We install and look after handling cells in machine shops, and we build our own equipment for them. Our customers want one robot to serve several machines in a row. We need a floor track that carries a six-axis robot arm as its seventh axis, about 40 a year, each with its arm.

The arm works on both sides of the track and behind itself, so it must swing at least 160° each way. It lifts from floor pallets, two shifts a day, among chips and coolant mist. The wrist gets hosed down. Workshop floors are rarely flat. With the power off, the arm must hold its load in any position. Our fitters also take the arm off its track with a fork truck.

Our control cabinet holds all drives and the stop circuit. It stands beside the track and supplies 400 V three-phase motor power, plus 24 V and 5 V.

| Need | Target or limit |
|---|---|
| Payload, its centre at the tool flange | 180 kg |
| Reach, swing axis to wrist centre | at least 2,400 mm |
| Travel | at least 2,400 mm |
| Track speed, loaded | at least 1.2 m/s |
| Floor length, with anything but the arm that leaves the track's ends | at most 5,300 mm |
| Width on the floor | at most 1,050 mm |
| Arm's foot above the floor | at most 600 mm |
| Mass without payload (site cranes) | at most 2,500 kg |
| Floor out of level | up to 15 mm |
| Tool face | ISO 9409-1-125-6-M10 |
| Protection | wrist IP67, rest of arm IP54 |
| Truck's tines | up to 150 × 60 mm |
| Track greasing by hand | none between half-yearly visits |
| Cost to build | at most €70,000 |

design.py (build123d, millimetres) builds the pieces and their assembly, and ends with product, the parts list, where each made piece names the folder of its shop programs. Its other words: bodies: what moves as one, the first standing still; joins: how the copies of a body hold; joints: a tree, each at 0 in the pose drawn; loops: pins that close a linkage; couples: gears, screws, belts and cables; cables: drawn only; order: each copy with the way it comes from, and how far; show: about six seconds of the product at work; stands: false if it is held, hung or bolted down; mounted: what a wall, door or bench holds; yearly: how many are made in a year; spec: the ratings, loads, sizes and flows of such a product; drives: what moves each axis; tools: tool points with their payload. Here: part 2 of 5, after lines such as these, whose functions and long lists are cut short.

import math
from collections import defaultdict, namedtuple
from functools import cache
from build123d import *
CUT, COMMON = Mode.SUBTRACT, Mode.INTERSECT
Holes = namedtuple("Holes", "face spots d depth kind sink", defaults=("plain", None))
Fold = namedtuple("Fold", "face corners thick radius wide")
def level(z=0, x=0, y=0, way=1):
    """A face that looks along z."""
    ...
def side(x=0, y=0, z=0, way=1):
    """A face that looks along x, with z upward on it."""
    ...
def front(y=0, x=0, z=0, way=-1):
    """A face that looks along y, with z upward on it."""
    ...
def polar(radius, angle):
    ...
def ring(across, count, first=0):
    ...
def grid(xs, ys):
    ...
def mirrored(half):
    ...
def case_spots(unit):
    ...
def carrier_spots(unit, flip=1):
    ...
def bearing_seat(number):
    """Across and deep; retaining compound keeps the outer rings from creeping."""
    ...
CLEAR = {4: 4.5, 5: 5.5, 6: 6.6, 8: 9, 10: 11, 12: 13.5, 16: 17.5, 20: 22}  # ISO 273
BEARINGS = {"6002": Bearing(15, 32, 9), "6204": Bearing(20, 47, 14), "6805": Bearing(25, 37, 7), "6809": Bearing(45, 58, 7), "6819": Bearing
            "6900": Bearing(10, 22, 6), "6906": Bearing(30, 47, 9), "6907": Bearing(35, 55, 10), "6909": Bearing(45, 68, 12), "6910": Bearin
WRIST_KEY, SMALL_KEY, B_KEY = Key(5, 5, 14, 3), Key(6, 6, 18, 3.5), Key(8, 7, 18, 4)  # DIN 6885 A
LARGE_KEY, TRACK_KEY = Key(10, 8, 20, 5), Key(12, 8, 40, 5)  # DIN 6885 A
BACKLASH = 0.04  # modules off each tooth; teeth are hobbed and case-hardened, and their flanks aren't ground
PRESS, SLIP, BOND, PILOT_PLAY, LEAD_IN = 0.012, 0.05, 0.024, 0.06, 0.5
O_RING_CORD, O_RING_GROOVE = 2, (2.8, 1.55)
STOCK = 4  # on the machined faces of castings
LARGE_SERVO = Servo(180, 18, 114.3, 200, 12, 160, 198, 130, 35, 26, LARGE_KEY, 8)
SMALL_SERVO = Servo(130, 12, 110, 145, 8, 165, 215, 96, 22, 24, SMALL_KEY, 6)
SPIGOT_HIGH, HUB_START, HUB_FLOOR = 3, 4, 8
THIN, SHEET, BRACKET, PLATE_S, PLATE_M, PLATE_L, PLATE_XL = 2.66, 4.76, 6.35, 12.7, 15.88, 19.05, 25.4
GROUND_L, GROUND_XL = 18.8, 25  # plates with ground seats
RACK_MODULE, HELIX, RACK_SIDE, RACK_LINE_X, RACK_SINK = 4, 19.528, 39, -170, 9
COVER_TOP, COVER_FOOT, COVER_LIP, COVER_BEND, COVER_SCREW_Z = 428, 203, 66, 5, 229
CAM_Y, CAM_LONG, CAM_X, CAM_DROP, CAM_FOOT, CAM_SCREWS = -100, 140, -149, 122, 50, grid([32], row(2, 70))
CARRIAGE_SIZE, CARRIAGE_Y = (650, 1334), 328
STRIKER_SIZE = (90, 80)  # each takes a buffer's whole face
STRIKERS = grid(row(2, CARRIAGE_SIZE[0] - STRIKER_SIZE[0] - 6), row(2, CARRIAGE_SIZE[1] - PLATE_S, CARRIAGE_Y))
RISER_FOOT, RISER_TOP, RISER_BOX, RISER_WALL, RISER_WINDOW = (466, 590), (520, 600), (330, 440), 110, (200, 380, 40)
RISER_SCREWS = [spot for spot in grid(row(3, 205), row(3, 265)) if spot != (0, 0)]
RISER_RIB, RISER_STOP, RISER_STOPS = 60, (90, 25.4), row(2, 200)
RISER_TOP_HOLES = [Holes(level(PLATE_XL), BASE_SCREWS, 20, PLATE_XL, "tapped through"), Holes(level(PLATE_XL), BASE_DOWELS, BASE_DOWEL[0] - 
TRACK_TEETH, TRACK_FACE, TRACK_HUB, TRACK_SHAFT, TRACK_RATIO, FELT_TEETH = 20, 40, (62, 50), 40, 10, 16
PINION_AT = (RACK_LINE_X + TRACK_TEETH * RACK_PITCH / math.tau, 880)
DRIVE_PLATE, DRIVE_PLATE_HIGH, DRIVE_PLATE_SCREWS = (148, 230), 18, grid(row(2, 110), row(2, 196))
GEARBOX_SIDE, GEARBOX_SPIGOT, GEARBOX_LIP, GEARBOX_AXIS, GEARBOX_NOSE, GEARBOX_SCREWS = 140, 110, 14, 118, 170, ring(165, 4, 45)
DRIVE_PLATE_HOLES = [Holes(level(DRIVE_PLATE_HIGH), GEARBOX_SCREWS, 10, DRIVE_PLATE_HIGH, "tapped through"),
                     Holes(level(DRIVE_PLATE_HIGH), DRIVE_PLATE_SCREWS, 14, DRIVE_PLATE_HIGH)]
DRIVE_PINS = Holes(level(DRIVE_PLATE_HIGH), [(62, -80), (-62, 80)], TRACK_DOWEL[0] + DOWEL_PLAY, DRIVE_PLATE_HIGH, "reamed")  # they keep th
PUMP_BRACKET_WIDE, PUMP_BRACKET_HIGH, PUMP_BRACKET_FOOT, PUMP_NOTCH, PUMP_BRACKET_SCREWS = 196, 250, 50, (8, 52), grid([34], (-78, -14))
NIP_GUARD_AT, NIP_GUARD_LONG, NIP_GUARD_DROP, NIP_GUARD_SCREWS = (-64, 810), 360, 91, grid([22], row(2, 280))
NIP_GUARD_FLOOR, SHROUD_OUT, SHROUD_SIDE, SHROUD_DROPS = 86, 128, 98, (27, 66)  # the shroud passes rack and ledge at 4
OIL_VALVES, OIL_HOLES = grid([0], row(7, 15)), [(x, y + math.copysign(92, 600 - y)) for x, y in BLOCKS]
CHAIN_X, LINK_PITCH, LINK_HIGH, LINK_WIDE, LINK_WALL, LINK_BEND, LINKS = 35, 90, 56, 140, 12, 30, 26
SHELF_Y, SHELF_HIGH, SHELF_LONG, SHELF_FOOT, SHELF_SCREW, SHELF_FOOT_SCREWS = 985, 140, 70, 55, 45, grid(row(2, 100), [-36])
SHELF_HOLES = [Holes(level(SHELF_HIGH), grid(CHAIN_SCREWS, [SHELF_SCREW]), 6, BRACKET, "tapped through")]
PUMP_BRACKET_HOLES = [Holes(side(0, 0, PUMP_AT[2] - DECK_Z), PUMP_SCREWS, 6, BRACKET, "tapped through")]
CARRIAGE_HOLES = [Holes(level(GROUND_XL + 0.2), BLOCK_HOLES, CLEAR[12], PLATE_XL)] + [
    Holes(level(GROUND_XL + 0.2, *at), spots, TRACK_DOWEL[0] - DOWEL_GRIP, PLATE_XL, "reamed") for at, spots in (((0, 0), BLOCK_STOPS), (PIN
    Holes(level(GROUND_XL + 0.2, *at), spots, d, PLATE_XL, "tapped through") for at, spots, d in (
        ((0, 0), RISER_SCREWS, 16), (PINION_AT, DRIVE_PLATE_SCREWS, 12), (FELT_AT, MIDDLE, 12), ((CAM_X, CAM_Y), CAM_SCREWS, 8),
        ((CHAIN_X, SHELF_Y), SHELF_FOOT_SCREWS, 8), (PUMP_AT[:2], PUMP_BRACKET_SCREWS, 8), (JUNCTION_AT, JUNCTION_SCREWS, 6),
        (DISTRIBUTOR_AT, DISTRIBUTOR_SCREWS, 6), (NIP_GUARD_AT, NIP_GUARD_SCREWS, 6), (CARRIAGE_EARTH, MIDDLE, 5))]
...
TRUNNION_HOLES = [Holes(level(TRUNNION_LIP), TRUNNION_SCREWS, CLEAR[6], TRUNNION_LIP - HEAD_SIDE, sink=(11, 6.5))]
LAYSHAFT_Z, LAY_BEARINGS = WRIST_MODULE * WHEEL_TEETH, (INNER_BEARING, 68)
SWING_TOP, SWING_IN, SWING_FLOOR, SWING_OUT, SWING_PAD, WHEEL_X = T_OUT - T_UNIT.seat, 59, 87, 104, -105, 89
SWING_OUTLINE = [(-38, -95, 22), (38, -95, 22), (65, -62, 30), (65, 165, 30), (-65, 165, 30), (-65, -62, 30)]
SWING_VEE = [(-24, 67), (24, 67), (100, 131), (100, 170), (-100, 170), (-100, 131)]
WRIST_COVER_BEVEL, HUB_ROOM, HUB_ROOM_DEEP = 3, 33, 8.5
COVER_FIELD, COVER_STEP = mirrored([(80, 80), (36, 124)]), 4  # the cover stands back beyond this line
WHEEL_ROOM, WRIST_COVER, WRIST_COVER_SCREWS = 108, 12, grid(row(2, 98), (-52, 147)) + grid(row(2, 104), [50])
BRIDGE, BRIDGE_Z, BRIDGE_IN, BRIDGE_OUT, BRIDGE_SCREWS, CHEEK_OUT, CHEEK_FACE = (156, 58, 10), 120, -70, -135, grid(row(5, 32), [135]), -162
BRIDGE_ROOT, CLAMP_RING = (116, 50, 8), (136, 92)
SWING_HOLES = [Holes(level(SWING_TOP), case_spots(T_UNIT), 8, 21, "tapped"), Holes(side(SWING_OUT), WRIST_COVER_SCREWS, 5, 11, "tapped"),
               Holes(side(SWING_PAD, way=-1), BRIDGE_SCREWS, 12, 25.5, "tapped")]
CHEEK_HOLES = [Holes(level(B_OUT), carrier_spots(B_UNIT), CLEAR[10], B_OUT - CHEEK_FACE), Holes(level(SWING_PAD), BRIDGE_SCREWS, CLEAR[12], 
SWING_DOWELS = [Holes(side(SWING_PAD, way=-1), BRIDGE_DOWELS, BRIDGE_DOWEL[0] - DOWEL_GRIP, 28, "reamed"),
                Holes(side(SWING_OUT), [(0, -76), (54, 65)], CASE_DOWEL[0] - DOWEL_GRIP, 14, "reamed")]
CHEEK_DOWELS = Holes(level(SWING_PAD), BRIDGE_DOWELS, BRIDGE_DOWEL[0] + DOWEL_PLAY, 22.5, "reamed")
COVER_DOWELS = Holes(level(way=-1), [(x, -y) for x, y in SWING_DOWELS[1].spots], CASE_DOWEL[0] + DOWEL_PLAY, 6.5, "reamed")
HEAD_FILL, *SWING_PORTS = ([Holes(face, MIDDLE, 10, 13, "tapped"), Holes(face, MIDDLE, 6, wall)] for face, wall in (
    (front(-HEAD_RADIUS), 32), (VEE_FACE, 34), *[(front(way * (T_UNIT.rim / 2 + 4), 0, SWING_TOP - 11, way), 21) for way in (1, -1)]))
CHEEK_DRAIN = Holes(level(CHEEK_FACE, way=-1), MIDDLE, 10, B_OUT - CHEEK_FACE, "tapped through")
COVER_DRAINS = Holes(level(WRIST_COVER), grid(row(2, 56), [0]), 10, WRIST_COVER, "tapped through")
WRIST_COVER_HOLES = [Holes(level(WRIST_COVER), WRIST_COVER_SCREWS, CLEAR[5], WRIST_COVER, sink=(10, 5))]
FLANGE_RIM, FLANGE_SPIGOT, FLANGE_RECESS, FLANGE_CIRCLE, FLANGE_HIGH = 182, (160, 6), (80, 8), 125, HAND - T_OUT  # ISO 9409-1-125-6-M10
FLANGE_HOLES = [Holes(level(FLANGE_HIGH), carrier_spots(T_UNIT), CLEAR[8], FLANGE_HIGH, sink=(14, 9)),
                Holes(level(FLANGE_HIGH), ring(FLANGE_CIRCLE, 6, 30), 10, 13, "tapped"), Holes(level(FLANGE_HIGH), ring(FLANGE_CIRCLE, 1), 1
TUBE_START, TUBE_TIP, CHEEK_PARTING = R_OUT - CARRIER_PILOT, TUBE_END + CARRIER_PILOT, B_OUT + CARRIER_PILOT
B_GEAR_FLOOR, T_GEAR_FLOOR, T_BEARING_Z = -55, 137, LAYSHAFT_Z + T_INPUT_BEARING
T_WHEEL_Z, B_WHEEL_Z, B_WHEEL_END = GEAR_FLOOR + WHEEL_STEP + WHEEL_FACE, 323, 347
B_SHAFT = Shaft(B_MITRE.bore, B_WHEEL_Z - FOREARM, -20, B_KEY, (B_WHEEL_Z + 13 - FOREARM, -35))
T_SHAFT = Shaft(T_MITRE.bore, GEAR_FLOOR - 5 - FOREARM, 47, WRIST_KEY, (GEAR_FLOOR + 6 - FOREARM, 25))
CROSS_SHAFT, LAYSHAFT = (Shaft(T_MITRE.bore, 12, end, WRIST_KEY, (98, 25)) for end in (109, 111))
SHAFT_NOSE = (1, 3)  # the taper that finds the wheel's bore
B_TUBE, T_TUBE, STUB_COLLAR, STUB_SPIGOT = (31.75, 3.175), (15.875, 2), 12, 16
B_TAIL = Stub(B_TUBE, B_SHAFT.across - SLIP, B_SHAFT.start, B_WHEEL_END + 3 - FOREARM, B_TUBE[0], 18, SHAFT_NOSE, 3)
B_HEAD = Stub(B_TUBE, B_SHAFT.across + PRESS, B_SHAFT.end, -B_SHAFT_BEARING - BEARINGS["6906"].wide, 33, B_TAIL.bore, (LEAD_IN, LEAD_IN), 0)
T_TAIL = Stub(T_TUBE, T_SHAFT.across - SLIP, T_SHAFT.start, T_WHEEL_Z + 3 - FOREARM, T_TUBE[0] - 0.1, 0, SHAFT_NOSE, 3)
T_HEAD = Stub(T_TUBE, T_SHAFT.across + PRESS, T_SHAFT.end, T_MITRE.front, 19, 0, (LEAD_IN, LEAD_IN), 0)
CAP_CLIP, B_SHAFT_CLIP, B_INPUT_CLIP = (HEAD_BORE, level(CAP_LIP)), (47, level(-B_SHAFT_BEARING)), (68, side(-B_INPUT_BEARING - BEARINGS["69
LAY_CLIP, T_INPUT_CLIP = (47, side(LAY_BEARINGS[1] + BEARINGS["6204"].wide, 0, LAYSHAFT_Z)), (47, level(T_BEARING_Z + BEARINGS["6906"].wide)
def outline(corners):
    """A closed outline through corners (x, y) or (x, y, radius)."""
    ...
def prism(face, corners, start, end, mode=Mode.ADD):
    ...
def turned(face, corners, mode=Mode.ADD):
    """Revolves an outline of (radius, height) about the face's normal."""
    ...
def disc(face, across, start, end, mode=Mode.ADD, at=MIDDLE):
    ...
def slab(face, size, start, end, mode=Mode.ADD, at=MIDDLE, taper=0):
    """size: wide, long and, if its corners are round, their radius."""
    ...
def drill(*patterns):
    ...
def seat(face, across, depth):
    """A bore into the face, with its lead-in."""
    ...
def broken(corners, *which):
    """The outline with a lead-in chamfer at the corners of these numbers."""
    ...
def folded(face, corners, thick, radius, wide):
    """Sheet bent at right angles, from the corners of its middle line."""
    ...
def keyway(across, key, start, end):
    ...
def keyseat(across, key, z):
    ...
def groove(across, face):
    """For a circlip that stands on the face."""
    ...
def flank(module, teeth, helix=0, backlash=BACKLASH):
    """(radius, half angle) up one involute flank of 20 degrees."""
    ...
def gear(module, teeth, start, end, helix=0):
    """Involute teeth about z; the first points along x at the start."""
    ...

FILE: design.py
# ================================================================ carriage
def make_carriage_plate():
    with BuildPart() as plate:
        slab(level(0, 0, CARRIAGE_Y), CARRIAGE_SIZE, 0, GROUND_XL)
        slab(level(), (STRIKER_SIZE[0] + 8, PLATE_S), 0, GROUND_XL, CUT, STRIKERS)
        slab(level(), RISER_WINDOW, 0, GROUND_XL, CUT)
        disc(level(), GEARBOX_SPIGOT + 8, 0, GROUND_XL, CUT, [PINION_AT])
        disc(level(), 26, 0, GROUND_XL, CUT, OIL_HOLES)
        drill(*CARRIAGE_HOLES)
    return plate.part


def make_striker():
    with BuildPart() as plate:
        slab(level(), (*STRIKER_SIZE, 6), 0, PLATE_S)
    return plate.part


def make_riser_foot():
    with BuildPart() as plate:
        slab(level(), (*RISER_FOOT, 12), 0, GROUND_L)
        slab(level(), RISER_WINDOW, 0, GROUND_L, CUT)
        disc(level(), 18, 0, GROUND_L, CUT, RISER_SCREWS)
    return plate.part


def make_riser_top():
    with BuildPart() as plate:
        slab(level(), (*RISER_TOP, 16), 0, GROUND_XL)
        slab(level(), RISER_WINDOW, 0, GROUND_XL, CUT)
        disc(level(), 26, 0, GROUND_XL, CUT, RISER_SCREWS)  # for the driver
        drill(*RISER_TOP_HOLES)
    return plate.part


def make_riser_side():
    with BuildPart() as wall:
        slab(level(), (RISER_BOX[1] - 2 * PLATE_S, RISER_WALL), 0, PLATE_S)
    return wall.part


def make_riser_end():
    """Its ends stand out past the side walls as ribs."""
    with BuildPart() as wall:
        slab(level(), (RISER_BOX[0] + 2 * RISER_RIB, RISER_WALL), 0, PLATE_S)
    return wall.part


def make_riser_rib():
    with BuildPart() as rib:
        prism(level(), [(0, 12), (12, 0), (RISER_RIB, 0), (RISER_RIB, RISER_WALL), (12, RISER_WALL), (0, RISER_WALL - 12)], 0, PLATE_S)
    return rib.part


def make_riser_stop():
    with BuildPart() as stop:
        slab(level(), (*RISER_STOP, 3), 0, PLATE_S)
    return stop.part


def make_drive_plate():
    with BuildPart() as plate:
        slab(level(), (*DRIVE_PLATE, 8), 0, DRIVE_PLATE_HIGH)
        seat(level(DRIVE_PLATE_HIGH), GEARBOX_SPIGOT + PILOT_PLAY, DRIVE_PLATE_HIGH)
        drill(*DRIVE_PLATE_HOLES, DRIVE_PINS)
    return plate.part


def make_track_pinion():
    with BuildPart() as pinion:
        gear(RACK_MODULE, TRACK_TEETH, 0, TRACK_FACE, HELIX)
        disc(level(), TRACK_HUB[0], TRACK_FACE, TRACK_HUB[1])
        seat(level(TRACK_HUB[1]), TRACK_SHAFT, TRACK_HUB[1])
        keyway(TRACK_SHAFT, TRACK_KEY, 0, TRACK_HUB[1])
    return pinion.part


def make_pinion_washer():
    with BuildPart() as washer:
        disc(level(), 50, 0, SHEET)
        disc(level(), CLEAR[12], 0, SHEET, CUT)
    return washer.part


NIP_GUARD_FOLD = Fold(front(), [(34, -THIN / 2), (0, -THIN / 2), (0, -NIP_GUARD_DROP), (-NIP_GUARD_FLOOR, -NIP_GUARD_DROP)], THIN, COVER_BEND, NIP_GUARD_LONG)


def make_pinion_guard():
    with BuildPart() as guard:
        folded(*NIP_GUARD_FOLD)
        disc(level(), 7, -THIN, 0, CUT, NIP_GUARD_SCREWS)
    return guard.part


SHROUD_HIGH, SHROUD_END = NIP_GUARD_DROP - THIN / 2, (NIP_GUARD_LONG - THIN) / 2
SHROUD_FOLD = Fold(level(-SHROUD_HIGH / 2), [(-THIN / 2, SHROUD_END), (-SHROUD_OUT, SHROUD_END), (-SHROUD_OUT, -SHROUD_END), (-THIN / 2, -SHROUD_END)],
                   THIN, COVER_BEND, SHROUD_HIGH)


def make_rack_shroud():
    over_rack, over_ledge = SHROUD_DROPS
    with BuildPart() as shroud:
        folded(*SHROUD_FOLD)
        prism(front(), [(-THIN / 2, 0), (-THIN / 2, -SHROUD_HIGH, COVER_BEND + 1), (-NIP_GUARD_FLOOR, -SHROUD_HIGH), (-NIP_GUARD_FLOOR, -over_ledge),
                        (-SHROUD_SIDE, -over_ledge), (-SHROUD_SIDE, -over_rack), (-SHROUD_OUT - THIN, -over_rack), (-SHROUD_OUT - THIN, 0)],
              -NIP_GUARD_LONG, NIP_GUARD_LONG, COMMON)
    return shroud.part


CAM_FOLD = Fold(front(), [(CAM_FOOT, -SHEET / 2), (SHEET / 2, -SHEET / 2), (SHEET / 2, -CAM_DROP)], SHEET, COVER_BEND, CAM_LONG)


def make_switch_cam():
    with BuildPart() as cam:
        folded(*CAM_FOLD)
        for way in (1, -1):
            prism(side(), [(way * CAM_LONG / 2, 18 - CAM_DROP), (way * CAM_LONG / 2, -CAM_DROP), (way * (CAM_LONG / 2 - 30), -CAM_DROP)], 0, SHEET, CUT)
        with BuildSketch(), Locations(*CAM_SCREWS):
            SlotOverall(CLEAR[8] + 6, CLEAR[8])  # to set the home switch's gap
        extrude(amount=-SHEET, mode=CUT)
    return cam.part


SHELF_FOLD = Fold(side(), [(-SHELF_FOOT, BRACKET / 2), (0, BRACKET / 2), (0, SHELF_HIGH - BRACKET / 2), (SHELF_LONG, SHELF_HIGH - BRACKET / 2)],
                  BRACKET, BRACKET, LINK_WIDE)


def make_chain_bracket():
    with BuildPart() as bracket:
        folded(*SHELF_FOLD)
        disc(level(), CLEAR[8], 0, BRACKET, CUT, SHELF_FOOT_SCREWS)
        drill(*SHELF_HOLES)
    return bracket.part


PUMP_FOLD = Fold(front(), [(PUMP_BRACKET_FOOT, BRACKET / 2), (-BRACKET / 2, BRACKET / 2), (-BRACKET / 2, PUMP_BRACKET_HIGH)], BRACKET, BRACKET, PUMP_BRACKET_WIDE)


def make_pump_bracket():
    with BuildPart() as bracket:
        folded(*PUMP_FOLD)
        slab(level(0, 0, PUMP_NOTCH[0] + 100), (200, 200), 0, PUMP_NOTCH[1], CUT)  # to pass over the end plate
        disc(level(), CLEAR[8], 0, BRACKET, CUT, PUMP_BRACKET_SCREWS)
        drill(*PUMP_BRACKET_HOLES)
    return bracket.part


# ================================================================ base
@cache
def base_skin():
    with BuildPart() as skin:
        slab(level(), BASE_PLATE, -STOCK, BASE_PLATE_HIGH, taper=3)
        fillet(skin.edges().group_by(Axis.Z)[-1], 6)
        turned(level(), BASE_DRUM)
        with BuildPart() as nose:
            prism(front(), BASE_NOSE, 100, 264)
            fillet(nose.edges().group_by(Axis.Y)[0].filter_by(lambda edge: edge.center().Z > 0), 16)
        with BuildPart() as box:
            half = [(NECK_WIDE / 2, 232, 12), (NECK_WIDE / 2, BOX_START, 40), (BOX_WIDE / 2, BOX_START, 24), (BOX_WIDE / 2, BASE_BACK)]
            prism(level(), mirrored(half), -STOCK, BOX_HIGH)
            fillet(box.edges().group_by(Axis.Z)[-1].filter_by(lambda edge: edge.center().Y < BASE_BACK - 1), 8)
        slab(level(0, 0, 200), (NECK_WIDE, 120), -STOCK, BASE_TOP - 6)
        slab(level(0, 0, STOP_BOSS_Y), (250, 44, 10), BOX_HIGH - 10, STOP_BOSS_TOP, taper=3)
        slab(level(0, 0, STOP_FACE.origin.Y), (110, 36, 8), BOX_HIGH - 10, STOP_BOSS_TOP, taper=3)
        slab(STOP_FACE, (STOP_SIZE[0] + 2, STOP_SIZE[1] + 2), 0, 30, CUT)  # the stop dog lies between two cheeks
        for turn, edge in ((0, BASE_PLATE[1]), (90, BASE_PLATE[0]), (-90, BASE_PLATE[0])):
            slab(level().rotated((0, 0, turn)), BASE_RELIEF, -STOCK, RELIEF_HIGH, CUT, [(0, -edge / 2)])
    return skin.part


@cache
def base_room():
    high = BOX_HIGH - 2 * BASE_WALL
    with BuildPart() as room:
        turned(level(), [(0, -40), (BASE_ROOM[0] / 2 + 4, -40), (BASE_ROOM[0] / 2 - 4, BASE_ROOM[1], 14), (0, BASE_ROOM[1])])
        disc(level(), GUARD_HOLE, 0, BASE_TOP + 30)
        disc(level(), S_UNIT.body - 2 * STOCK, S_FLOOR + STOCK, BASE_TOP + 30)
        slab(level(0, 0, STOP_BOSS_Y), (NECK_WIDE - 2 * BASE_WALL, 24, 8), 100, 225)
        slab(front(0, 0, 63), (196, 206, 16), 100, 244)
        slab(front(0, 0, 94, 1), (NECK_WIDE - 2 * BASE_WALL, 148, 14), 100, 300)
        slab(front(0, 0, BOX_HIGH / 2, 1), (NECK_WIDE - 2 * BASE_WALL, high, 14), 254, 400)
        slab(front(0, 0, BOX_HIGH / 2, 1), (BOX_WIDE - 2 * BASE_WALL, high, 14), BOX_START + BASE_WALL, BASE_BACK + 40)
    return room.part


@cache
def base_casting():
    with BuildPart() as casting:
        add(base_skin())
        add(base_room(), mode=CUT)
    return casting.part


def make_base():
    with BuildPart() as base:
        add(base_casting())
        split(bisect_by=Plane.XY)
        disc(level(), 460, BASE_TOP, BASE_TOP + STOCK + 1, CUT)
        seat(level(BASE_TOP), S_UNIT.body + PILOT_PLAY, BASE_TOP - S_FLOOR)
        seat(level(S_FLOOR), GUARD_RIM + PILOT_PLAY, S_FLOOR - GUARD_SEAT)
        drill(*BASE_HOLES)
    return base.part


def make_stop_dog():
    with BuildPart() as dog:
        slab(level(), STOP_SIZE, 0, PLATE_L)
        drill(*STOP_HOLES)
    return dog.part


def make_battery_hatch():
    """The battery comes out with it"""
    with BuildPart() as hatch:
        slab(level(), HATCH_SIZE, 0, THIN)
        disc(level(), CLEAR[5], 0, THIN, CUT, BATTERY_SCREWS + HATCH_SCREWS)
    return hatch.part


def make_connector_panel():
    with BuildPart() as panel:
        slab(level(), PANEL_SIZE, 0, PANEL_THICK)
        slab(level(), (SOCKET_SIZE[0] - 6, SOCKET_SIZE[1] - 6, 3), 0, PANEL_THICK, CUT, SOCKETS)
        disc(level(), CLEAR[5], 0, PANEL_THICK, CUT, PANEL_SCREWS)
        slab(level(0, *BATTERY_AT), [size + 4 for size in BATTERY_SIZE[:2]] + [4], 0, PANEL_THICK, CUT)
        disc(level(), 20.5, 0, PANEL_THICK, CUT, INLETS)
        drill(*PANEL_HOLES)
    return panel.part


def make_backup_board():
    """It shares the battery among the seven encoders' backup inputs, through a fuse and a diode"""
    with BuildPart() as board:
        slab(level(), BOARD_SIZE, 0, BOARD_THICK)
        disc(level(), 4.3, 0, BOARD_THICK, CUT, BOARD_SCREWS)
    return board.part


GUARD_PROFILE = broken([(GUARD_BORE / 2, GUARD_Z[0]), (GUARD_TUBE / 2 + 0.5, GUARD_Z[0]), (GUARD_TUBE / 2 + 0.5, GUARD_SEAT), (GUARD_RIM / 2, GUARD_SEAT),
                        (GUARD_RIM / 2, GUARD_LIP), (GUARD_TUBE / 2 + 0.5, GUARD_LIP), (GUARD_TUBE / 2 + 0.5, GUARD_JOURNAL), (GUARD_TUBE / 2, GUARD_JOURNAL),
                        (GUARD_TUBE / 2, GUARD_Z[1] - SHAFT_NOSE[1]), (GUARD_TUBE / 2 - SHAFT_NOSE[0], GUARD_Z[1]), (GUARD_BORE / 2, GUARD_Z[1])], 0, 1, 3, 10)


def make_guard_tube():
    """It stands in the base and keeps the grease from the harness; the turret's seal runs on its hardened top."""
    with BuildPart() as tube:
        turned(level(), GUARD_PROFILE)
        drill(*GUARD_HOLES)
    return tube.part


# ================================================================ turret
def drive_cup(face, unit):
    """The cored gear room, spigot hole and motor cup of the L and U joints; face: the reducer's seat."""
    room = unit.body / 2 - STOCK
    hole = LARGE_SERVO.spigot / 2 - STOCK
    turned(face, [(0, -10), (room, -10), (room, GEAR_ROOM, 3), (hole, GEAR_ROOM), (hole, MOTOR_SEAT + STOCK), (128, MOTOR_SEAT + STOCK),
                  (130, MOTOR_SEAT - 2), (143, MOTOR_SEAT - 2, 4), (154, 140), (0, 140)], CUT)


def drive_seats(face, unit, clear):
    """The machined seats of reducer and motor."""
    disc(face, clear, -STOCK - 1, 0, CUT)
    seat(face.reverse(), unit.body + PILOT_PLAY, unit.end - unit.seat + 1)
    disc(face, 264, MOTOR_SEAT, MOTOR_SEAT + STOCK + 1, CUT)
    seat(face.offset(MOTOR_SEAT), LARGE_SERVO.spigot + PILOT_PLAY, MOTOR_SEAT - GEAR_ROOM)


@cache
def turret_cheek():
    with BuildPart() as cheek:
        with BuildSketch(side(CHEEK_IN + 2)):
            with BuildLine():
                brow = CenterArc((SHOULDER_Y, SHOULDER_Z), CHEEK_RADIUS, 222, -146)
                back = Spline(brow @ 1, *CHEEK_BACK, tangents=(brow % 1, (0, -1)))
                chin = Spline((-420, 400), brow @ 0, tangents=((0, 1), brow % 0))
                jaw = TangentArc(chin @ 0, (-338, TURRET_UNDER + 3), tangent=(0, -1))
                Polyline(back @ 1, (CHEEK_BACK[-1][0], TURRET_UNDER + 3), jaw @ 1)
            make_face()
        extrude(amount=150, dir=(1, 0, 0))
        with Locations(Vector(CHEEK_CROWN) - (CHEEK_DOME, 0, 0)):
            Cylinder(CHEEK_DOME, 2000, rotation=(-CHEEK_SLANT, 0, 180), mode=COMMON)
        outer = cheek.faces().sort_by(Axis.X)[-1]
        fillet(outer.edges(), 28)
        prism(level(), CHEEK_RELIEF, 300, 900, CUT)
        add(cheek_pocket(), mode=CUT)
    return cheek.part


def cheek_pocket():
    """It leaves an even wall under the vault, and a ring round the L reducer."""
    with BuildPart() as pocket:
        prism(side(), CHEEK_POCKET, 60, 220)
        with Locations(Vector(CHEEK_CROWN) - (CHEEK_DOME, 0, 0)):
            Cylinder(CHEEK_DOME - CHEEK_WALL, 2000, rotation=(-CHEEK_SLANT, 0, 180), mode=COMMON)
        disc(side(0, SHOULDER_Y, SHOULDER_Z), L_UNIT.rim + 19, 0, 240, CUT)
    return pocket.part


@cache
def turret_casting():
    shoulder, bolts = side(CHEEK_IN, SHOULDER_Y, SHOULDER_Z), TURRET_HOLES[0].spots
    with BuildPart() as casting:
        slab(level(0, 0, sum(TURRET_Y) / 2), (2 * TURRET_HALF, TURRET_Y[1] - TURRET_Y[0], 14), TURRET_UNDER, TURRET_DECK)
        fillet(casting.edges().filter_by(Plane.XY), 5)
        slab(level(0, 0, 20), DECK_POCKET, 300, TURRET_DECK - DECK_WALL, CUT)
        add(turret_cheek())
        turned(side(0, *ROLL_AT), ROLL)
        disc(shoulder, L_UNIT.rim + 1, -STOCK, 10)
        slab(level(0, 122, SHOULDER_Y), (64, 44, 8), SHOULDER_Z + 170, SHOULDER_Z + CHEEK_RADIUS + 22, taper=4)  # zero mark's lug
        turned(level(), [(0, S_OUT - CARRIER_PILOT - STOCK), (176, S_OUT - CARRIER_PILOT - STOCK), (180, TURRET_DECK - 1), (118, TURRET_DECK - 1),
                         (117, TURRET_DOME, 8), (0, TURRET_DOME)])
        slab(level(0, *S_MOTOR_AT), S_PAD, TURRET_DECK - 5, S_MOTOR_Z + STOCK)
        slab(level(), (30, 28, 12), TURRET_DECK, S_MOTOR_Z + STOCK, CUT, [(x + 1, y) for x, y in bolts if math.dist((x, y), S_MOTOR_AT) < 120])  # for three screws' heads
        for way, y in grid((1, -1), FORK_Y):
            slab(side(way * TURRET_HALF, y, FORK_Z, way), FORK_FOOT, -24, 0)
        disc(level(), LARGE_SERVO.spigot + 20, TURRET_UNDER, TURRET_DECK, at=[S_MOTOR_AT])  # closes the grease room under the motor
        turned(level(0, *ROLL_CLIP[:2]), [(0, 435), (18, 435), (14, ROLL_CLIP[2]), (0, ROLL_CLIP[2])])
        drive_cup(shoulder, L_UNIT)
        turned(side(0, *ROLL_AT), [(0, -206), (46, -206, 14), (46, 150, 14), (0, 150)], CUT)
        slab(level(0, -50, ROLL_AT[0] + 10), (180, 50, 20), 300, ROLL_AT[1], CUT)  # the core's opening
        prism(side(), JAW_POCKET, 104, 168, CUT)
        disc(side(0, *CABLE_PORT), 32, 150, 230, CUT)
        disc(level(), S_UNIT.carrier - 2 * STOCK, 290, S_OUT - STOCK, CUT)
        disc(level(), S_ROOM[0], 290, S_ROOM[1], CUT)
        disc(level(), GUARD_HOLE, 290, 400, CUT)
        disc(level(), GUARD_TUBE + 10, TURRET_DOME, 400, CUT)
        disc(level(), LARGE_SERVO.spigot - 6, S_MOTOR_Z - S_PINION.end - 4, 400, CUT, [S_MOTOR_AT])
    return casting.part


def make_turret():
    rim = S_OUT - CARRIER_PILOT
    with BuildPart() as turret:
        add(turret_casting())
        disc(level(), 370, rim - STOCK - 1, rim, CUT)
        seat(level(rim, way=-1), S_UNIT.carrier + PILOT_PLAY, CARRIER_PILOT)
        slab(level(0, *S_MOTOR_AT), (190, 190), S_MOTOR_Z, S_MOTOR_Z + STOCK + 1, CUT)
        seat(level(S_MOTOR_Z, *S_MOTOR_AT), LARGE_SERVO.spigot + PILOT_PLAY, 6)
        seat(level(S_ROOM[1], way=-1), *S_SEAL)
        drive_seats(side(CHEEK_IN, SHOULDER_Y, SHOULDER_Z), L_UNIT, L_UNIT.rim + 4)
        drill(*TURRET_HOLES)
    return turret.part


def make_fork_foot():
    with BuildPart() as foot:
        slab(level(), FORK_FOOT, 0, PLATE_L)
        drill(*FORK_HOLES)
    return foot.part


def make_fork_web():
    with BuildPart() as web:
        prism(level(), FORK_WEB, 0, PLATE_L)
        disc(level(), 36, 0, PLATE_L, CUT, [(142, 7)])
    return web.part


def make_fork_pocket():
    wide, high, corner = FORK_POCKET
    with BuildPart() as pocket:
        slab(level(), FORK_POCKET, 0, FORK_POCKET_DEEP)
        slab(level(), (wide - 2 * FORK_POCKET_WALL, high - 2 * FORK_POCKET_WALL, corner - FORK_POCKET_WALL), 0, FORK_POCKET_DEEP, CUT)
    return pocket.part


def make_fork_eye():
    with BuildPart() as eye:
        prism(level(), [(-54, 0), (-36, 0), (0, 70, 20), (36, 0), (54, 0), (0, 108, 34)], 0, PLATE_L)
    return eye.part


# ================================================================ lower arm
def arm_section(y0, y1, back, crown, edge, wall):
    lean = 0.05 * edge
    with BuildSketch() as section:
        with BuildLine():
            flanks = Polyline((y0 + lean, edge), (y0, 0), (y0 + 3, back), (y1 - 3, back), (y1, 0), (y1 - lean, edge))
            ThreePointArc(flanks @ 1, ((y0 + y1) / 2, crown), flanks @ 0)
        make_face()
        fillet(section.vertices().group_by(Axis.Y)[-1], CROWN_CORNER - wall)
        fillet(section.vertices().group_by(Axis.Y)[0], ARM_CORNER - wall)
    return section.sketch


def arm_loft(wall):
    """The arm's flowing beam, or the room inside it; its flanks lean in from the parting at z = 0."""
    sections = []
    for x, y0, y1, back, crown, edge in ARM_ROWS:
        sections.append(side(x) * arm_section(y0 + wall, y1 - wall, back + wall, crown - wall, edge - wall, wall))
    loft(sections)
    with BuildSketch(level(ARM_SCOOP - wall)) as scoop:
        SlotCenterPoint(*SCOOP_LINE, SCOOP_WIDE + wall)
    extrude(scoop.sketch, 90, taper=-30, mode=CUT)
    disc(level(0, LOWER_ARM), 2 * BARREL_RADIUS + 12, ARM_SCOOP + 0.5, 90, CUT)

@cache
def lower_arm_skin():
    with BuildPart() as skin:
        arm_loft(0)
        turned(level(), L_HUB)
        turned(level(0, LOWER_ARM), U_HUB)
        slab(level().rotated((0, 0, -L_POSE)), (70, 44, 8), 0, 70, at=[(182, 0)], taper=2)  # zero mark's lug
        for x, y in ARM_CLIPS:
            turned(level(0, x, y), [(0, CLIP_PAD), (15, CLIP_PAD), (22, -40), (0, -40)])
        for x, y in ARM_BOSSES:
            turned(level(0, x, y), [(0, 62), (14, 62), (11, ARM_BOSS_TOP), (0, ARM_BOSS_TOP)])
        turned(level(0, LOWER_ARM), [(0, U_HUB_FACE - STOCK), (U_UNIT.carrier / 2, U_HUB_FACE - STOCK), (U_UNIT.carrier / 2 + 20, -110), (0, -110)], CUT)
    return skin.part


@cache
def lower_arm_room():
    with BuildPart() as room:
        arm_loft(ARM_WALL)
        disc(level(), 400, -100, 100, CUT)
        disc(level(0, LOWER_ARM), 344, -100, 100, CUT)
        for x, y in ARM_PORTS:
            turned(level(0, x, y), [(0, -120), (ARM_PORT / 2 - 2, -120), (ARM_PORT / 2 + 1, -20), (0, -20)])
    return room.part


@cache
def lower_arm_cups():
    """They take the reducers."""
    with BuildPart() as cups:
        for x, out, unit, _ in ARM_HUBS:
            r, floor, heads = unit.rim / 2 + 3, out + CARRIER_PILOT, out + unit.neck - unit.screw - 4
            wall = [(r - 12, floor, 6), (r - 11, heads - 12), (r, heads), (r + 1.6, 110)] if unit is L_UNIT else [(r, floor, 6), (r + 3, 110)]
            turned(level(0, x), [(0, out - HUB_RELIEF[1]), (HUB_RELIEF[0] / 2, out - HUB_RELIEF[1]), (HUB_RELIEF[0] / 2 + 7, floor), *wall, (0, 110)])
    return cups.part


@cache
def lower_arm_casting():
    with BuildPart() as casting:
        add(lower_arm_skin())
        add(lower_arm_cups(), mode=CUT)
        add(lower_arm_room(), mode=CUT)
    return casting.part


def make_lower_arm():
    with BuildPart() as arm:
        add(lower_arm_casting())
        for x, out, unit, face in ARM_HUBS:
            seat(level(out + CARRIER_PILOT, x), unit.carrier + PILOT_PLAY, CARRIER_PILOT)
            turned(level(face, x), [(HUB_BOSS / 2, 0), (unit.carrier / 2 - 3, 0), (unit.carrier / 2 - 3, -STOCK), (HUB_BOSS / 2, -STOCK)], CUT)
        disc(SPRUE_FLAT, SPRUE_SPOT, 0, STOCK, CUT)
        drill(*ARM_HOLES, *GREASE_PORTS)
    return arm.part


# ================================================================ elbow
@cache
def elbow_casting():
    elbow = side(U_OUT, -ELBOW_OFFSET)
    with BuildPart() as casting:
        with BuildSketch(side(BARREL_IN)) as web:
            with BuildLine():
                barrel = CenterArc((-ELBOW_OFFSET, 0), BARREL_RADIUS, CREST_ANGLE - 200, 200)
                chin = PolarLine(barrel @ 0, 312, direction=-(barrel % 0))
                crest = PolarLine(barrel @ 1, 380, direction=barrel % 1)
                Polyline(chin @ 1, ((crest @ 1).X, (chin @ 1).Y), crest @ 1)
            make_face()
            fillet(web.vertices().sort_by(Axis.Y)[-3:], 24)
        extrude(amount=BARREL_OUT - BARREL_IN, dir=(1, 0, 0))
        fillet(casting.edges().group_by(Axis.X)[-1], 12)
        slab(level(0, 60, -24), (176, 180, 6), -100, WRIST_MOTOR_Z + 1, CUT)
        prism(level(), mirrored(GEAR_HALF), WRIST_MOTOR_Z + 1, GEAR_SPLIT + STOCK)
        slab(level(), MOTOR_PAD, WRIST_MOTOR_Z - STOCK, WRIST_MOTOR_Z + 1, at=WRIST_MOTORS)
        slab(OUTLET_FACE.rotated((18, 0, 0)), (150, 62, 16), -40, 0, taper=5)
        turned(elbow, [(0, 50), (154, 50), (152, U_UNIT.seat - STOCK), (0, U_UNIT.seat - STOCK)], CUT)
        drive_cup(elbow.offset(U_UNIT.seat), U_UNIT)
        prism(side(), [(-330, 176, 6), (-178, 312, 14), (-128, 312, 14), (-128, 56, 6), (-200, 160, 150)], 0, BARREL_OUT - 18, CUT)
        disc(level(), SMALL_SERVO.spigot - 2 * STOCK, 260, 350, CUT, WRIST_MOTORS)
        disc(level(), 124, GEAR_FLOOR, 350, CUT)
    return casting.part


def make_elbow_housing():
    with BuildPart() as housing:
        add(elbow_casting())
        drive_seats(side(U_OUT + U_UNIT.seat, -ELBOW_OFFSET), U_UNIT, U_UNIT.rim + 4)
        split(bisect_by=level(GEAR_SPLIT), keep=Keep.BOTTOM)
        slab(level(), MOTOR_PAD, WRIST_MOTOR_Z - STOCK, WRIST_MOTOR_Z, CUT, WRIST_MOTORS)
        disc(level(), SMALL_SERVO.spigot + PILOT_PLAY, WRIST_MOTOR_Z, GEAR_SPLIT, CUT, WRIST_MOTORS)
        seat(level(GEAR_FLOOR), *bearing_seat("6805"))
        disc(level(GEAR_FLOOR), HUB_ROOM, -HUB_ROOM_DEEP, 0, CUT)
        drill(*ELBOW_HOLES)
    return housing.part


HOOD_FOLD = Fold(side(), [(HOOD_FOOT[0], SHEET / 2), (HOOD_FOOT[1], SHEET / 2), (HOOD_FOOT[1], HOOD_RISE - SHEET / 2), (2 * HOOD_Y, HOOD_RISE - SHEET / 2)],
                 SHEET, COVER_BEND, HOOD_SIZE[0] - 10)


def make_harness_bracket():
    with BuildPart() as bracket:
        folded(*HOOD_FOLD)
        disc(level(), CLEAR[8], 0, SHEET, CUT, HOOD_FOOT_SCREWS)
        disc(level(HOOD_RISE, 0, HOOD_Y), CLEAR[6], -SHEET, 0, CUT, HOOD_SCREWS)
    return bracket.part


@cache
def gear_case_casting():
    top = GEAR_FRONT + STOCK
    with BuildPart() as casting:
        extrude(level(GEAR_SPLIT - STOCK) * outline(mirrored(GEAR_HALF)), GEAR_LID - GEAR_SPLIT + STOCK, taper=1)
        turned(level(), [(0, GEAR_SPLIT - STOCK), (117.4, GEAR_SPLIT - STOCK), (116, top), (0, top)])
        slab(level(0, 0, 112), (88, 88, 14), GEAR_SPLIT, GEAR_FRONT - 3, taper=3)
        turned(level(), [(0, GEAR_LID), (R_ROOM / 2, GEAR_LID, 3), (R_ROOM / 2 + 1, top), (0, top)], CUT)
    return casting.part


def make_gear_case():
    with BuildPart() as case:
        add(gear_case_casting())
        slab(level(), (400, 400), GEAR_SPLIT, GEAR_FRONT, COMMON)
        seat(level(GEAR_FRONT), R_UNIT.body + PILOT_PLAY, R_UNIT.end - R_UNIT.seat + 1)
        seat(level(GEAR_SPLIT, way=-1), *bearing_seat("6809"))
        seat(level(GEAR_LID), *bearing_seat("6809"))
        disc(level(), R_PINION_ROOM[0], GEAR_SPLIT, GEAR_SPLIT + R_PINION_ROOM[1], CUT, WRIST_MOTORS[:1])
        seat(level(GEAR_SPLIT, *WRIST_MOTORS[0], -1), *R_PINION_SEAT)
        disc(level(), SHAFT_WAY, GEAR_SPLIT, GEAR_LID, CUT)
        drill(*GEAR_CASE_HOLES, GEAR_FILL, *R_FILL, GEAR_CASE_DOWELS)
    return case.part


def pinion_profile(pinion):
    """The blank, with z from the motor's flange: a hub over the shaft, drawn on by a screw in the shaft's end."""
    servo, tip = pinion.servo, pinion.module * (pinion.teeth / 2 + 1)
    bore, hole, sink, floor = servo.shaft / 2, CLEAR[servo.end_screw] / 2, servo.end_screw, servo.reach + HUB_FLOOR
    neck = [(pinion.hub / 2, pinion.start)]
    if pinion.journal:
        across, start, end = pinion.journal
        neck = [(pinion.hub / 2, start - 1), (across / 2, start), (across / 2, end), (pinion.hub / 2 + 2, end), (pinion.hub / 2 + 2, pinion.start)]
    return broken([(bore, HUB_START), (pinion.hub / 2, HUB_START), *neck, (tip, pinion.start), (tip, pinion.end),
                   (sink, pinion.end), (sink, floor), (hole, floor), (hole, servo.reach), (bore, servo.reach)], 0, 1)


def motor_pinion(pinion):
    with BuildPart() as part:
        gear(pinion.module, pinion.teeth, HUB_START, pinion.end)
        turned(level(), [(r + (r > pinion.module * pinion.teeth / 2), z) for r, z in pinion_profile(pinion)], COMMON)
        keyway(pinion.servo.shaft, pinion.servo.key, HUB_START, pinion.servo.reach)
    return part.part


def make_s_pinion():
    return motor_pinion(S_PINION)


def make_r_pinion():
    return motor_pinion(R_PINION)


def make_b_pinion():
    return motor_pinion(B_PINION)


def make_t_pinion():
    return motor_pinion(T_PINION)


def wheel_profile(teeth, bore, journal, shoulder, end):
    tip, r = WRIST_MODULE * (teeth / 2 + 1), (journal + PRESS) / 2
    return broken([(bore / 2, 0), (tip, 0), (tip, WHEEL_FACE), (journal / 2 + 1.5, WHEEL_FACE), (journal / 2 + 1.5, shoulder), (r, shoulder), (r, end),
                   (bore / 2, end)], 0, 6, 7)


WRIST_WHEEL = (WHEEL_TEETH, 15, 25, WHEEL_FACE + WHEEL_STEP, WHEEL_FACE + WHEEL_STEP + 7)  # teeth, bore, journal, shoulder, end
B_WHEEL = (B_TEETH, B_SHAFT.across, BEARINGS["6809"].bore, GEAR_SPLIT - B_WHEEL_Z, B_WHEEL_END - B_WHEEL_Z)


def spur_wheel(teeth, bore, journal, shoulder, end, key):
    with BuildPart() as wheel:
        gear(WRIST_MODULE, teeth, 0, end)
        turned(level(), [(r + (r > journal), z) for r, z in wheel_profile(teeth, bore, journal, shoulder, end)], COMMON)
        keyway(bore, key, 0, end)
    return wheel.part


def make_wrist_wheel():
    return spur_wheel(*WRIST_WHEEL, WRIST_KEY)


def make_b_wheel():
    return spur_wheel(*B_WHEEL, B_KEY)


# ================================================================ forearm and wrist
def end_draft(start, end):
    """The ends of a pattern that lies along z and is parted at y = 0."""
    prism(side(), [(0, start), (110, start + 2), (110, end - 2), (0, end), (-110, end - 2), (-110, start + 2)], -110, 110, COMMON)


def forearm_skin():
    start, end = TUBE_START - STOCK, TUBE_TIP + STOCK
    with BuildPart() as skin:
        turned(level(), [(0, start), (TUBE_OUTSIDE[0][0], start), *TUBE_OUTSIDE, (TUBE_OUTSIDE[-1][0], end), (0, end)])
        slab(TUBE_PAD, (54, 28, 8), -14, 0, taper=5)
        end_draft(start, end)
    return skin.part


def forearm_room(prints=10):
    start, end = TUBE_START - prints, TUBE_TIP + prints
    with BuildPart() as room:
        turned(level(), [(0, start), (TUBE_INSIDE[0][0], start), *TUBE_INSIDE, (TUBE_INSIDE[-1][0], end), (0, end)])
        end_draft(start, end)
    return room.part


def make_forearm():
    rim, spigot = WRIST_RIM / 2 + 2, TUBE_SPIGOT / 2
    with BuildPart() as tube:
        add(forearm_skin())
        add(forearm_room(), mode=CUT)
        turned(level(), broken([(0, TUBE_START), (rim, TUBE_START), (rim, TUBE_END), (spigot, TUBE_END), (spigot, TUBE_TIP), (0, TUBE_TIP)], 4), COMMON)
        seat(level(TUBE_START, way=-1), R_UNIT.carrier + PILOT_PLAY, CARRIER_PILOT)
        drill(*FOREARM_HOLES)
    return tube.part


BEARING_END = INNER_BEARING + BEARINGS["6002"].wide
# Circlips on shafts: at the mitres' toes, and behind the T shaft's and the cross shaft's bearing
B_TOE_CLIP, T_TOE_CLIP, T_END_CLIP = (B_MITRE.bore, level(-B_MITRE.front)), (T_MITRE.bore, level(T_MITRE.front, way=-1)), (T_MITRE.bore, level(BEARING_END))
# Ground seats (diameter, from, to): one takes mitre gear and bearing, the other slides in its wheel
CROSS_SEATS = [(CROSS_SHAFT.across + PRESS, CROSS_SHAFT.start, T_SHAFT.end), (CROSS_SHAFT.across - SLIP, T_SHAFT.end, CROSS_SHAFT.end)]
CROSS_PROFILE = broken([(0, CROSS_SHAFT.start), *[(across / 2, z) for across, *ends in CROSS_SEATS for z in ends], (0, CROSS_SHAFT.end)], 1, 4)


def stub_joint(stub, further=0):
    """Where the tube meets the stub's collar."""
    return stub.shoulder + math.copysign(STUB_COLLAR + further, stub.shoulder - stub.tip)


def stub_profile(stub):
    r, spigot, joint, end = stub.across / 2, stub.tube[0] / 2 - stub.tube[1] - SLIP, stub_joint(stub), stub_joint(stub, STUB_SPIGOT)
    return broken([(stub.bore / 2, stub.tip), (r - stub.nose[0], stub.tip), (r, stub.tip + math.copysign(stub.nose[1], end - joint)), (r, stub.shoulder),
                   (stub.collar / 2, stub.shoulder + stub.ramp), (stub.collar / 2, joint), (spigot, joint), (spigot, end), (stub.bore / 2, end)], 7)


def shaft_tube(tail, head):
    across, wall = tail.tube
    with BuildPart() as tube:
        disc(level(), across, stub_joint(tail), stub_joint(head))
        disc(level(), across - 2 * wall, stub_joint(tail), stub_joint(head), CUT)
    return tube.part


def keyed_shaft(shaft, profile, *clips):
    with BuildPart() as part:
        turned(level(), profile)
        for clip in clips:
            groove(*clip)
        for z in shaft.keys:
            if (z - profile[0][1]) * (z - profile[-1][1]) < 0:
                keyseat(shaft.across, shaft.key, z)
    return part.part


def make_b_shaft():
    return shaft_tube(B_TAIL, B_HEAD)


def make_b_shaft_tail():
    return keyed_shaft(B_SHAFT, stub_profile(B_TAIL))


def make_b_shaft_head():
    return keyed_shaft(B_SHAFT, stub_profile(B_HEAD), B_TOE_CLIP)


def make_t_shaft():
    return shaft_tube(T_TAIL, T_HEAD)


def make_t_shaft_tail():
    return keyed_shaft(T_SHAFT, stub_profile(T_TAIL))


def make_t_shaft_head():
    return keyed_shaft(T_SHAFT, stub_profile(T_HEAD), T_END_CLIP)


def make_cross_shaft():
    return keyed_shaft(CROSS_SHAFT, CROSS_PROFILE, T_TOE_CLIP, T_END_CLIP)


def layshaft_profile():
    across, start, end = LAYSHAFT[:3]
    tip, journal, wide = (across + 2 * PRESS) / 2, (BEARINGS["6204"].bore + PRESS) / 2, BEARINGS["6204"].wide
    first, second = LAY_BEARINGS[0] + wide, LAY_BEARINGS[1]
    return broken([(0, start), (tip, start), (tip, INNER_BEARING), (journal, INNER_BEARING), (journal, first), (12.5, first), (12.5, second), (journal, second),
                   (journal, WHEEL_X), (tip, WHEEL_X), (tip, end), (0, end)], 1, 3, 8, 10)


def make_layshaft():
    return keyed_shaft(LAYSHAFT, layshaft_profile(), T_TOE_CLIP)


@cache
def wrist_base_casting():
    back, lip, flange = WRIST_BACK - STOCK, WRIST_BACK + WRIST_LIP, B_OUT + B_UNIT.seat - STOCK
    with BuildPart() as casting:
        for z, size in ((-205, (142, 142, 70)), (-182, (124, 116, 52)), (-152, NECK)):
            with BuildSketch(level(z)):
                RectangleRounded(*size)
        loft()
        swollen = (NECK[0] + HAUNCH, *NECK[1:])
        for face, size in ((level(-152), NECK), (level(-96, -HAUNCH / 2), swollen)):
            with BuildSketch(face):
                RectangleRounded(*size)
        loft()
        slab(level(0, -HAUNCH / 2), swollen, -96, -30)
        turned(level(), [(0, back), (WRIST_RIM / 2, back), (WRIST_RIM / 2, lip, 3), (77, lip, 4), (75, -225), (79, -221), (79, -203, 5), (0, -203)])
        turned(side(), [(0, flange), (95, flange), (95, -50, 4), (80, -50), (78, -40, 4), (HEAD_RADIUS, -40), (HEAD_RADIUS, HEAD_SIDE + STOCK), (0, HEAD_SIDE + STOCK)])
        room, mouth = HEAD_BORE / 2 + 1.5, HEAD_BORE / 2 - STOCK
        turned(level(), [(0, back), (58, back), (56, -215, 20), (19, -170), (19, HEAD_FLOOR), (room, HEAD_FLOOR, 3), (room, 28), (mouth, 34), (mouth, 70), (0, 70)], CUT)
        turned(side(), [(0, -70), (mouth, -70), (mouth, -30), (room + 1, -20), (room + 1, 20), (mouth, 30), (mouth, 60), (0, 60)], CUT)
        disc(side(), B_UNIT.body - 2 * STOCK, flange, B_GEAR_FLOOR - STOCK, CUT)
    return casting.part


def make_wrist_base():
    flange = B_OUT + B_UNIT.seat
    with BuildPart() as base:
        add(wrist_base_casting())
        disc(level(), WRIST_RIM + 4, WRIST_BACK - STOCK - 1, WRIST_BACK, CUT)
        seat(level(WRIST_BACK, way=-1), TUBE_SPIGOT + PILOT_PLAY, CARRIER_PILOT + 1)
        disc(side(), 196, flange - STOCK - 1, flange, CUT)
        seat(side(flange, way=-1), B_UNIT.body + PILOT_PLAY, B_GEAR_FLOOR - flange)
        seat(side(B_GEAR_FLOOR, way=-1), BEARINGS["6909"].outside + BOND, -B_GEAR_FLOOR - B_INPUT_BEARING)
        disc(side(), MITRE_WAY, -B_INPUT_BEARING, -20, CUT)
        disc(side(), 2 * HEAD_RADIUS + 6, HEAD_SIDE, HEAD_SIDE + STOCK + 1, CUT)
        seat(side(HEAD_SIDE), HEAD_BORE, 24)
        disc(level(), HEAD_BORE + 12, HEAD_FRONT, 80, CUT)
        seat(level(HEAD_FRONT), HEAD_BORE, HEAD_FRONT - PLUG_START)
        disc(level(), MITRE_WAY, 28, PLUG_START, CUT)
        disc(level(), BEARINGS["6906"].outside + BOND, B_HEAD.shoulder, HEAD_FLOOR + 1, CUT)
        for clip in (CAP_CLIP, B_SHAFT_CLIP, B_INPUT_CLIP):
            groove(*clip)
        drill(*WRIST_BASE_HOLES, *HEAD_FILL)
    return base.part


PLUG_SEAT = bearing_seat("6002")[0] / 2
CAP_PROFILE = broken([(0, HEAD_FRONT), (25, HEAD_FRONT), (25, CAP_LIP), ((HEAD_BORE - SLIP) / 2, CAP_LIP), ((HEAD_BORE - SLIP) / 2, PLUG_START), (PLUG_SEAT, PLUG_START),
                      (PLUG_SEAT, BEARING_END), (13.5, BEARING_END), (13.5, T_SHAFT.end + 1), (0, T_SHAFT.end + 1)], 1, 4, 5)
TRUNNION_JOURNAL, TRUNNION_END = BEARINGS["6910"].bore + PRESS, TRUNNION_SEAT + BEARINGS["6910"].wide
TRUNNION_PROFILE = broken([(PLUG_SEAT, PLUG_START), ((HEAD_BORE - SLIP) / 2, PLUG_START), ((HEAD_BORE - SLIP) / 2, HEAD_SIDE), (TRUNNION_RIM / 2, HEAD_SIDE),
                           (TRUNNION_RIM / 2, TRUNNION_LIP), (TRUNNION_TRACK / 2 + LEAD_IN, TRUNNION_LIP), (TRUNNION_TRACK / 2 + LEAD_IN, SWING_IN), (TRUNNION_TRACK / 2, SWING_IN),
                           (TRUNNION_TRACK / 2, TRUNNION_SEAT - TRUNNION_RAMP), (TRUNNION_TRACK / 2 - LEAD_IN, TRUNNION_SEAT), (TRUNNION_JOURNAL / 2, TRUNNION_SEAT),
                           (TRUNNION_JOURNAL / 2, TRUNNION_END), (13.5, TRUNNION_END), (13.5, BEARING_END), (PLUG_SEAT, BEARING_END)], 0, 1, 3, 4, 11)


def make_bearing_cap():
    with BuildPart() as cap:
        turned(level(), CAP_PROFILE)
    return cap.part


def make_trunnion():
    with BuildPart() as trunnion:
        turned(level(), TRUNNION_PROFILE)
        drill(*TRUNNION_HOLES)
    return trunnion.part


@cache
def wrist_housing_casting():
    top = SWING_TOP + STOCK
    with BuildPart() as casting:
        disc(level(), T_UNIT.rim + 8, 60, top)
        prism(side(), SWING_VEE, -100, 100, COMMON)
        prism(side(), SWING_OUTLINE, SWING_IN, SWING_OUT + STOCK)
        slab(side(0, 0, BRIDGE_Z), BRIDGE, SWING_PAD - STOCK, BRIDGE_IN)
        slab(side(0, 0, BRIDGE_Z + (BRIDGE[1] - BRIDGE_ROOT[1]) / 2), BRIDGE_ROOT, BRIDGE_IN, -40)
        turned(side(), [(0, -120), (98, -120), (98, -47), (82, -36), (HEAD_RADIUS + 3, -36), (HEAD_RADIUS + 3, SWING_IN), (0, SWING_IN)], CUT)
        disc(level(), T_UNIT.rim - 2 * STOCK, top, 170, CUT)
        turned(level(), [(0, 77), (25, 77, 4), (26, 116), (19, 123), (19, T_GEAR_FLOOR + STOCK), (T_UNIT.body / 2 - STOCK, T_GEAR_FLOOR + STOCK), (T_UNIT.body / 2 - STOCK, top), (0, top)], CUT)
        disc(side(0, 0, LAYSHAFT_Z), 39, 0, 120, CUT)
        disc(side(), 64, 0, 120, CUT)
        disc(side(), WHEEL_ROOM - 6, SWING_FLOOR + STOCK, 120, CUT, [(0, 0), (0, LAYSHAFT_Z)])
        slab(side(0, 0, LAYSHAFT_Z / 2), (36, 20), SWING_FLOOR + STOCK, 120, CUT)
    return casting.part


def make_wrist_housing():
    with BuildPart() as housing:
        add(wrist_housing_casting())
        slab(side(), (400, 400), SWING_PAD, SWING_OUT, COMMON)
        disc(level(), T_UNIT.rim + 1, SWING_TOP, 170, CUT)
        seat(level(SWING_TOP), T_UNIT.body + PILOT_PLAY, SWING_TOP - T_GEAR_FLOOR)
        seat(level(T_GEAR_FLOOR), BEARINGS["6906"].outside + BOND, T_GEAR_FLOOR - T_BEARING_Z)
        disc(level(), 44, 116, T_GEAR_FLOOR, CUT)
        disc(side(), WHEEL_ROOM, SWING_FLOOR, SWING_OUT, CUT, [(0, 0), (0, LAYSHAFT_Z)])
        seat(side(SWING_FLOOR), BEARINGS["6910"].outside + BOND, SWING_FLOOR - WRIST_SEAL_X)
        seat(side(SWING_FLOOR, 0, LAYSHAFT_Z), BEARINGS["6204"].outside + BOND, SWING_FLOOR - INNER_BEARING)
        disc(side(0, 0, LAYSHAFT_Z), 44, 0, SWING_FLOOR, CUT)
        groove(*LAY_CLIP)
        groove(*T_INPUT_CLIP)
        drill(*SWING_HOLES, *SWING_DOWELS, *sum(SWING_PORTS, []))
    return housing.part


@cache
def wrist_cheek_casting():
    floor = B_OUT + CARRIER_PILOT
    with BuildPart() as casting:
        turned(level(), [(0, CHEEK_FACE - STOCK), (72, CHEEK_FACE - STOCK), (78, CHEEK_OUT), (118, CHEEK_OUT, 12), (120, floor), (119.5, -112, 3), (0, -112)])
        for way, end in ((1, SWING_PAD + STOCK), (-1, BRIDGE_OUT)):
            slab(level(CHEEK_PARTING, 0, BRIDGE_Z, way), BRIDGE, 0, abs(end - CHEEK_PARTING), taper=1)
        turned(level(), [(0, floor), (100, floor, 4), (102, SWING_PAD + 2 * STOCK), (0, SWING_PAD + 2 * STOCK)], CUT)
    return casting.part


def make_wrist_cheek():
    with BuildPart() as cheek:
        add(wrist_cheek_casting())
        split(bisect_by=level(SWING_PAD), keep=Keep.BOTTOM)
        seat(level(B_OUT + CARRIER_PILOT), B_UNIT.carrier + PILOT_PLAY, CARRIER_PILOT)
        disc(level(), B_UNIT.carrier, CHEEK_OUT, CHEEK_FACE, CUT)
        drill(*CHEEK_HOLES, CHEEK_DOWELS, CHEEK_DRAIN)
    return cheek.part


def make_clamp_ring():
    """It spreads the B carrier screws' force over the cheek's aluminium"""
    with BuildPart() as clamp:
        disc(level(), CLAMP_RING[0], 0, SHEET)
        disc(level(), CLAMP_RING[1], 0, SHEET, CUT)
        disc(level(), CLEAR[10], 0, SHEET, CUT, carrier_spots(B_UNIT))
    return clamp.part


def make_wrist_cover():
    with BuildPart() as cover:
        prism(level(), SWING_OUTLINE, 0, WRIST_COVER)
        chamfer(cover.edges().group_by(Axis.Z)[-1], WRIST_COVER_BEVEL)
        prism(level(WRIST_COVER), [*COVER_FIELD, (-80, 180), (80, 180)], -COVER_STEP, 0, CUT)
        seat(level(way=-1), *bearing_seat("6805"))
        disc(level(), HUB_ROOM, 0, HUB_ROOM_DEEP, CUT, [(0, 0), (0, LAYSHAFT_Z)])
        drill(*WRIST_COVER_HOLES, COVER_DRAINS, COVER_DOWELS)
    return cover.part


FLANGE_PROFILE = broken([(0, 0), ((T_UNIT.carrier + PILOT_PLAY) / 2, 0), ((T_UNIT.carrier + PILOT_PLAY) / 2, -CARRIER_PILOT), (FLANGE_RIM / 2, -CARRIER_PILOT),
                         (FLANGE_RIM / 2, FLANGE_HIGH - FLANGE_SPIGOT[1]), (FLANGE_SPIGOT[0] / 2, FLANGE_HIGH - FLANGE_SPIGOT[1]), (FLANGE_SPIGOT[0] / 2, FLANGE_HIGH),
                         (FLANGE_RECESS[0] / 2, FLANGE_HIGH), (FLANGE_RECESS[0] / 2, FLANGE_HIGH - FLANGE_RECESS[1]), (0, FLANGE_HIGH - FLANGE_RECESS[1])], 2, 3, 4, 6, 7)


def make_tool_flange():
    with BuildPart() as flange:
        turned(level(), FLANGE_PROFILE)
        drill(*FLANGE_HOLES)
    return flange.part


# ================================================================ bought: reducers and motors
def reducer_case(unit):
    """The pin ring with its bolt flange, main bearings and output seal; z = 0 is the output face."""
    body, bore, groove = unit.body / 2, unit.carrier / 2 + 0.1, (unit.seat + unit.end) / 2
    wide, deep = O_RING_GROOVE
    with BuildPart() as case:
        turned(level(), [(bore, CASE_START), (body - 2, CASE_START), (body, CASE_START + 2), (body, unit.neck), (unit.rim / 2, unit.neck), (unit.rim / 2, unit.seat),
                         (body, unit.seat), (body, groove - wide / 2), (body - deep, groove - wide / 2), (body - deep, groove + wide / 2), (body, groove + wide / 2),
                         (body, unit.end), (bore, unit.end)])
        disc(level(), CLEAR[unit.screw], unit.neck, unit.seat, CUT, case_spots(unit))
    return case.part


def reducer_carrier(unit):
    """The output carrier, with the three cranks and their spur gears."""
    with BuildPart() as carrier:
        turned(level(), broken([(unit.bore / 2, 0), (unit.carrier / 2, 0), (unit.carrier / 2, unit.end), (unit.bore / 2, unit.end)], 1))
        if unit is R_UNIT:
            drill(Holes(level(unit.end), carrier_spots(unit), CLEAR[unit.out_screw], unit.end, sink=(17, 11)))
        else:
            disc(level(), unit.out_screw, 0, 2 * unit.out_screw, CUT, carrier_spots(unit))
        if unit is S_UNIT:
            for face, depth in zip((level(way=-1), level(unit.end)), S_BEARING_SEATS):
                seat(face, bearing_seat("6819")[0], depth)
                disc(face, 114, -depth - 1, 0, CUT)
        if unit in (B_UNIT, T_UNIT):
            seat(level(way=-1), bearing_seat("6900")[0], TAIL_POCKET)
        if unit.crank:
            cranks, tip, face = ring(2 * unit.crank, 3, 90), unit.crank - unit.bore / 2 + 2, unit.crank // 6
            disc(level(), unit.crank * 0.4, 0, face, CUT, cranks)
            for x, y in cranks:
                prism(level(0, x, y), [polar(tip * (1 - 0.06 * (k % 2)), 4 * k) for k in range(90)], unit.end, unit.end + face)
            disc(level(), unit.crank * 0.4, unit.end, unit.end + face + 2, at=cranks)
    return carrier.part


def o_ring(unit):
    with BuildPart() as seal:
        Torus(unit.body / 2 - O_RING_GROOVE[1] + O_RING_CORD / 2, O_RING_CORD / 2)
    return seal.part


def make_input_gear():
    """The L and U reducers' input gear, with z from the motor's flange."""
    servo = LARGE_SERVO
    with BuildPart() as part:
        turned(level(), [(servo.shaft / 2, HUB_START), (26, HUB_START), (26, 32), (14.5, 32), (14.5, 50), (7.5, 50), (7.5, servo.reach + HUB_FLOOR),
                         (4.5, servo.reach + HUB_FLOOR), (4.5, servo.reach), (servo.shaft / 2, servo.reach)])
        keyway(servo.shaft, servo.key, HUB_START, servo.reach)
    return part.part


def mitre_teeth(mitre, bore, *back):
    """The toothed cone, with z from its apex; back: the rest of the outline, from the hub on."""
    pitch, slant = mitre.module * mitre.teeth / 2, math.sqrt(0.5)
    cone = pitch / slant
    toe, steps = 1 - mitre.face / cone, flank(mitre.module, mitre.teeth / slant, backlash=2 * BACKLASH)
    steps = [(steps[0][0] - 0.5, steps[0][1]), *steps]
    flat = [polar(r, -a) for r, a in steps] + [polar(r, a) for r, a in reversed(steps)]
    heel = [Vector(pitch + (u - cone) * slant, v, pitch - (u - cone) * slant) for u, v in flat]
    root = (pitch - 1.25 * mitre.module * slant, pitch + 1.25 * mitre.module * slant)
    tooth = Solid.make_loft([Wire.make_polygon([point * share for point in heel]) for share in (toe + 0.005, 0.995)])
    turned(level(), [(bore / 2, mitre.front), (root[0] * toe - 0.5, mitre.front), (root[0] * toe, root[1] * toe), root, (mitre.hub / 2, sum(root) - mitre.hub / 2), *back])
    add([Rot(0, 0, 360 * k / mitre.teeth) * tooth for k in range(mitre.teeth)])
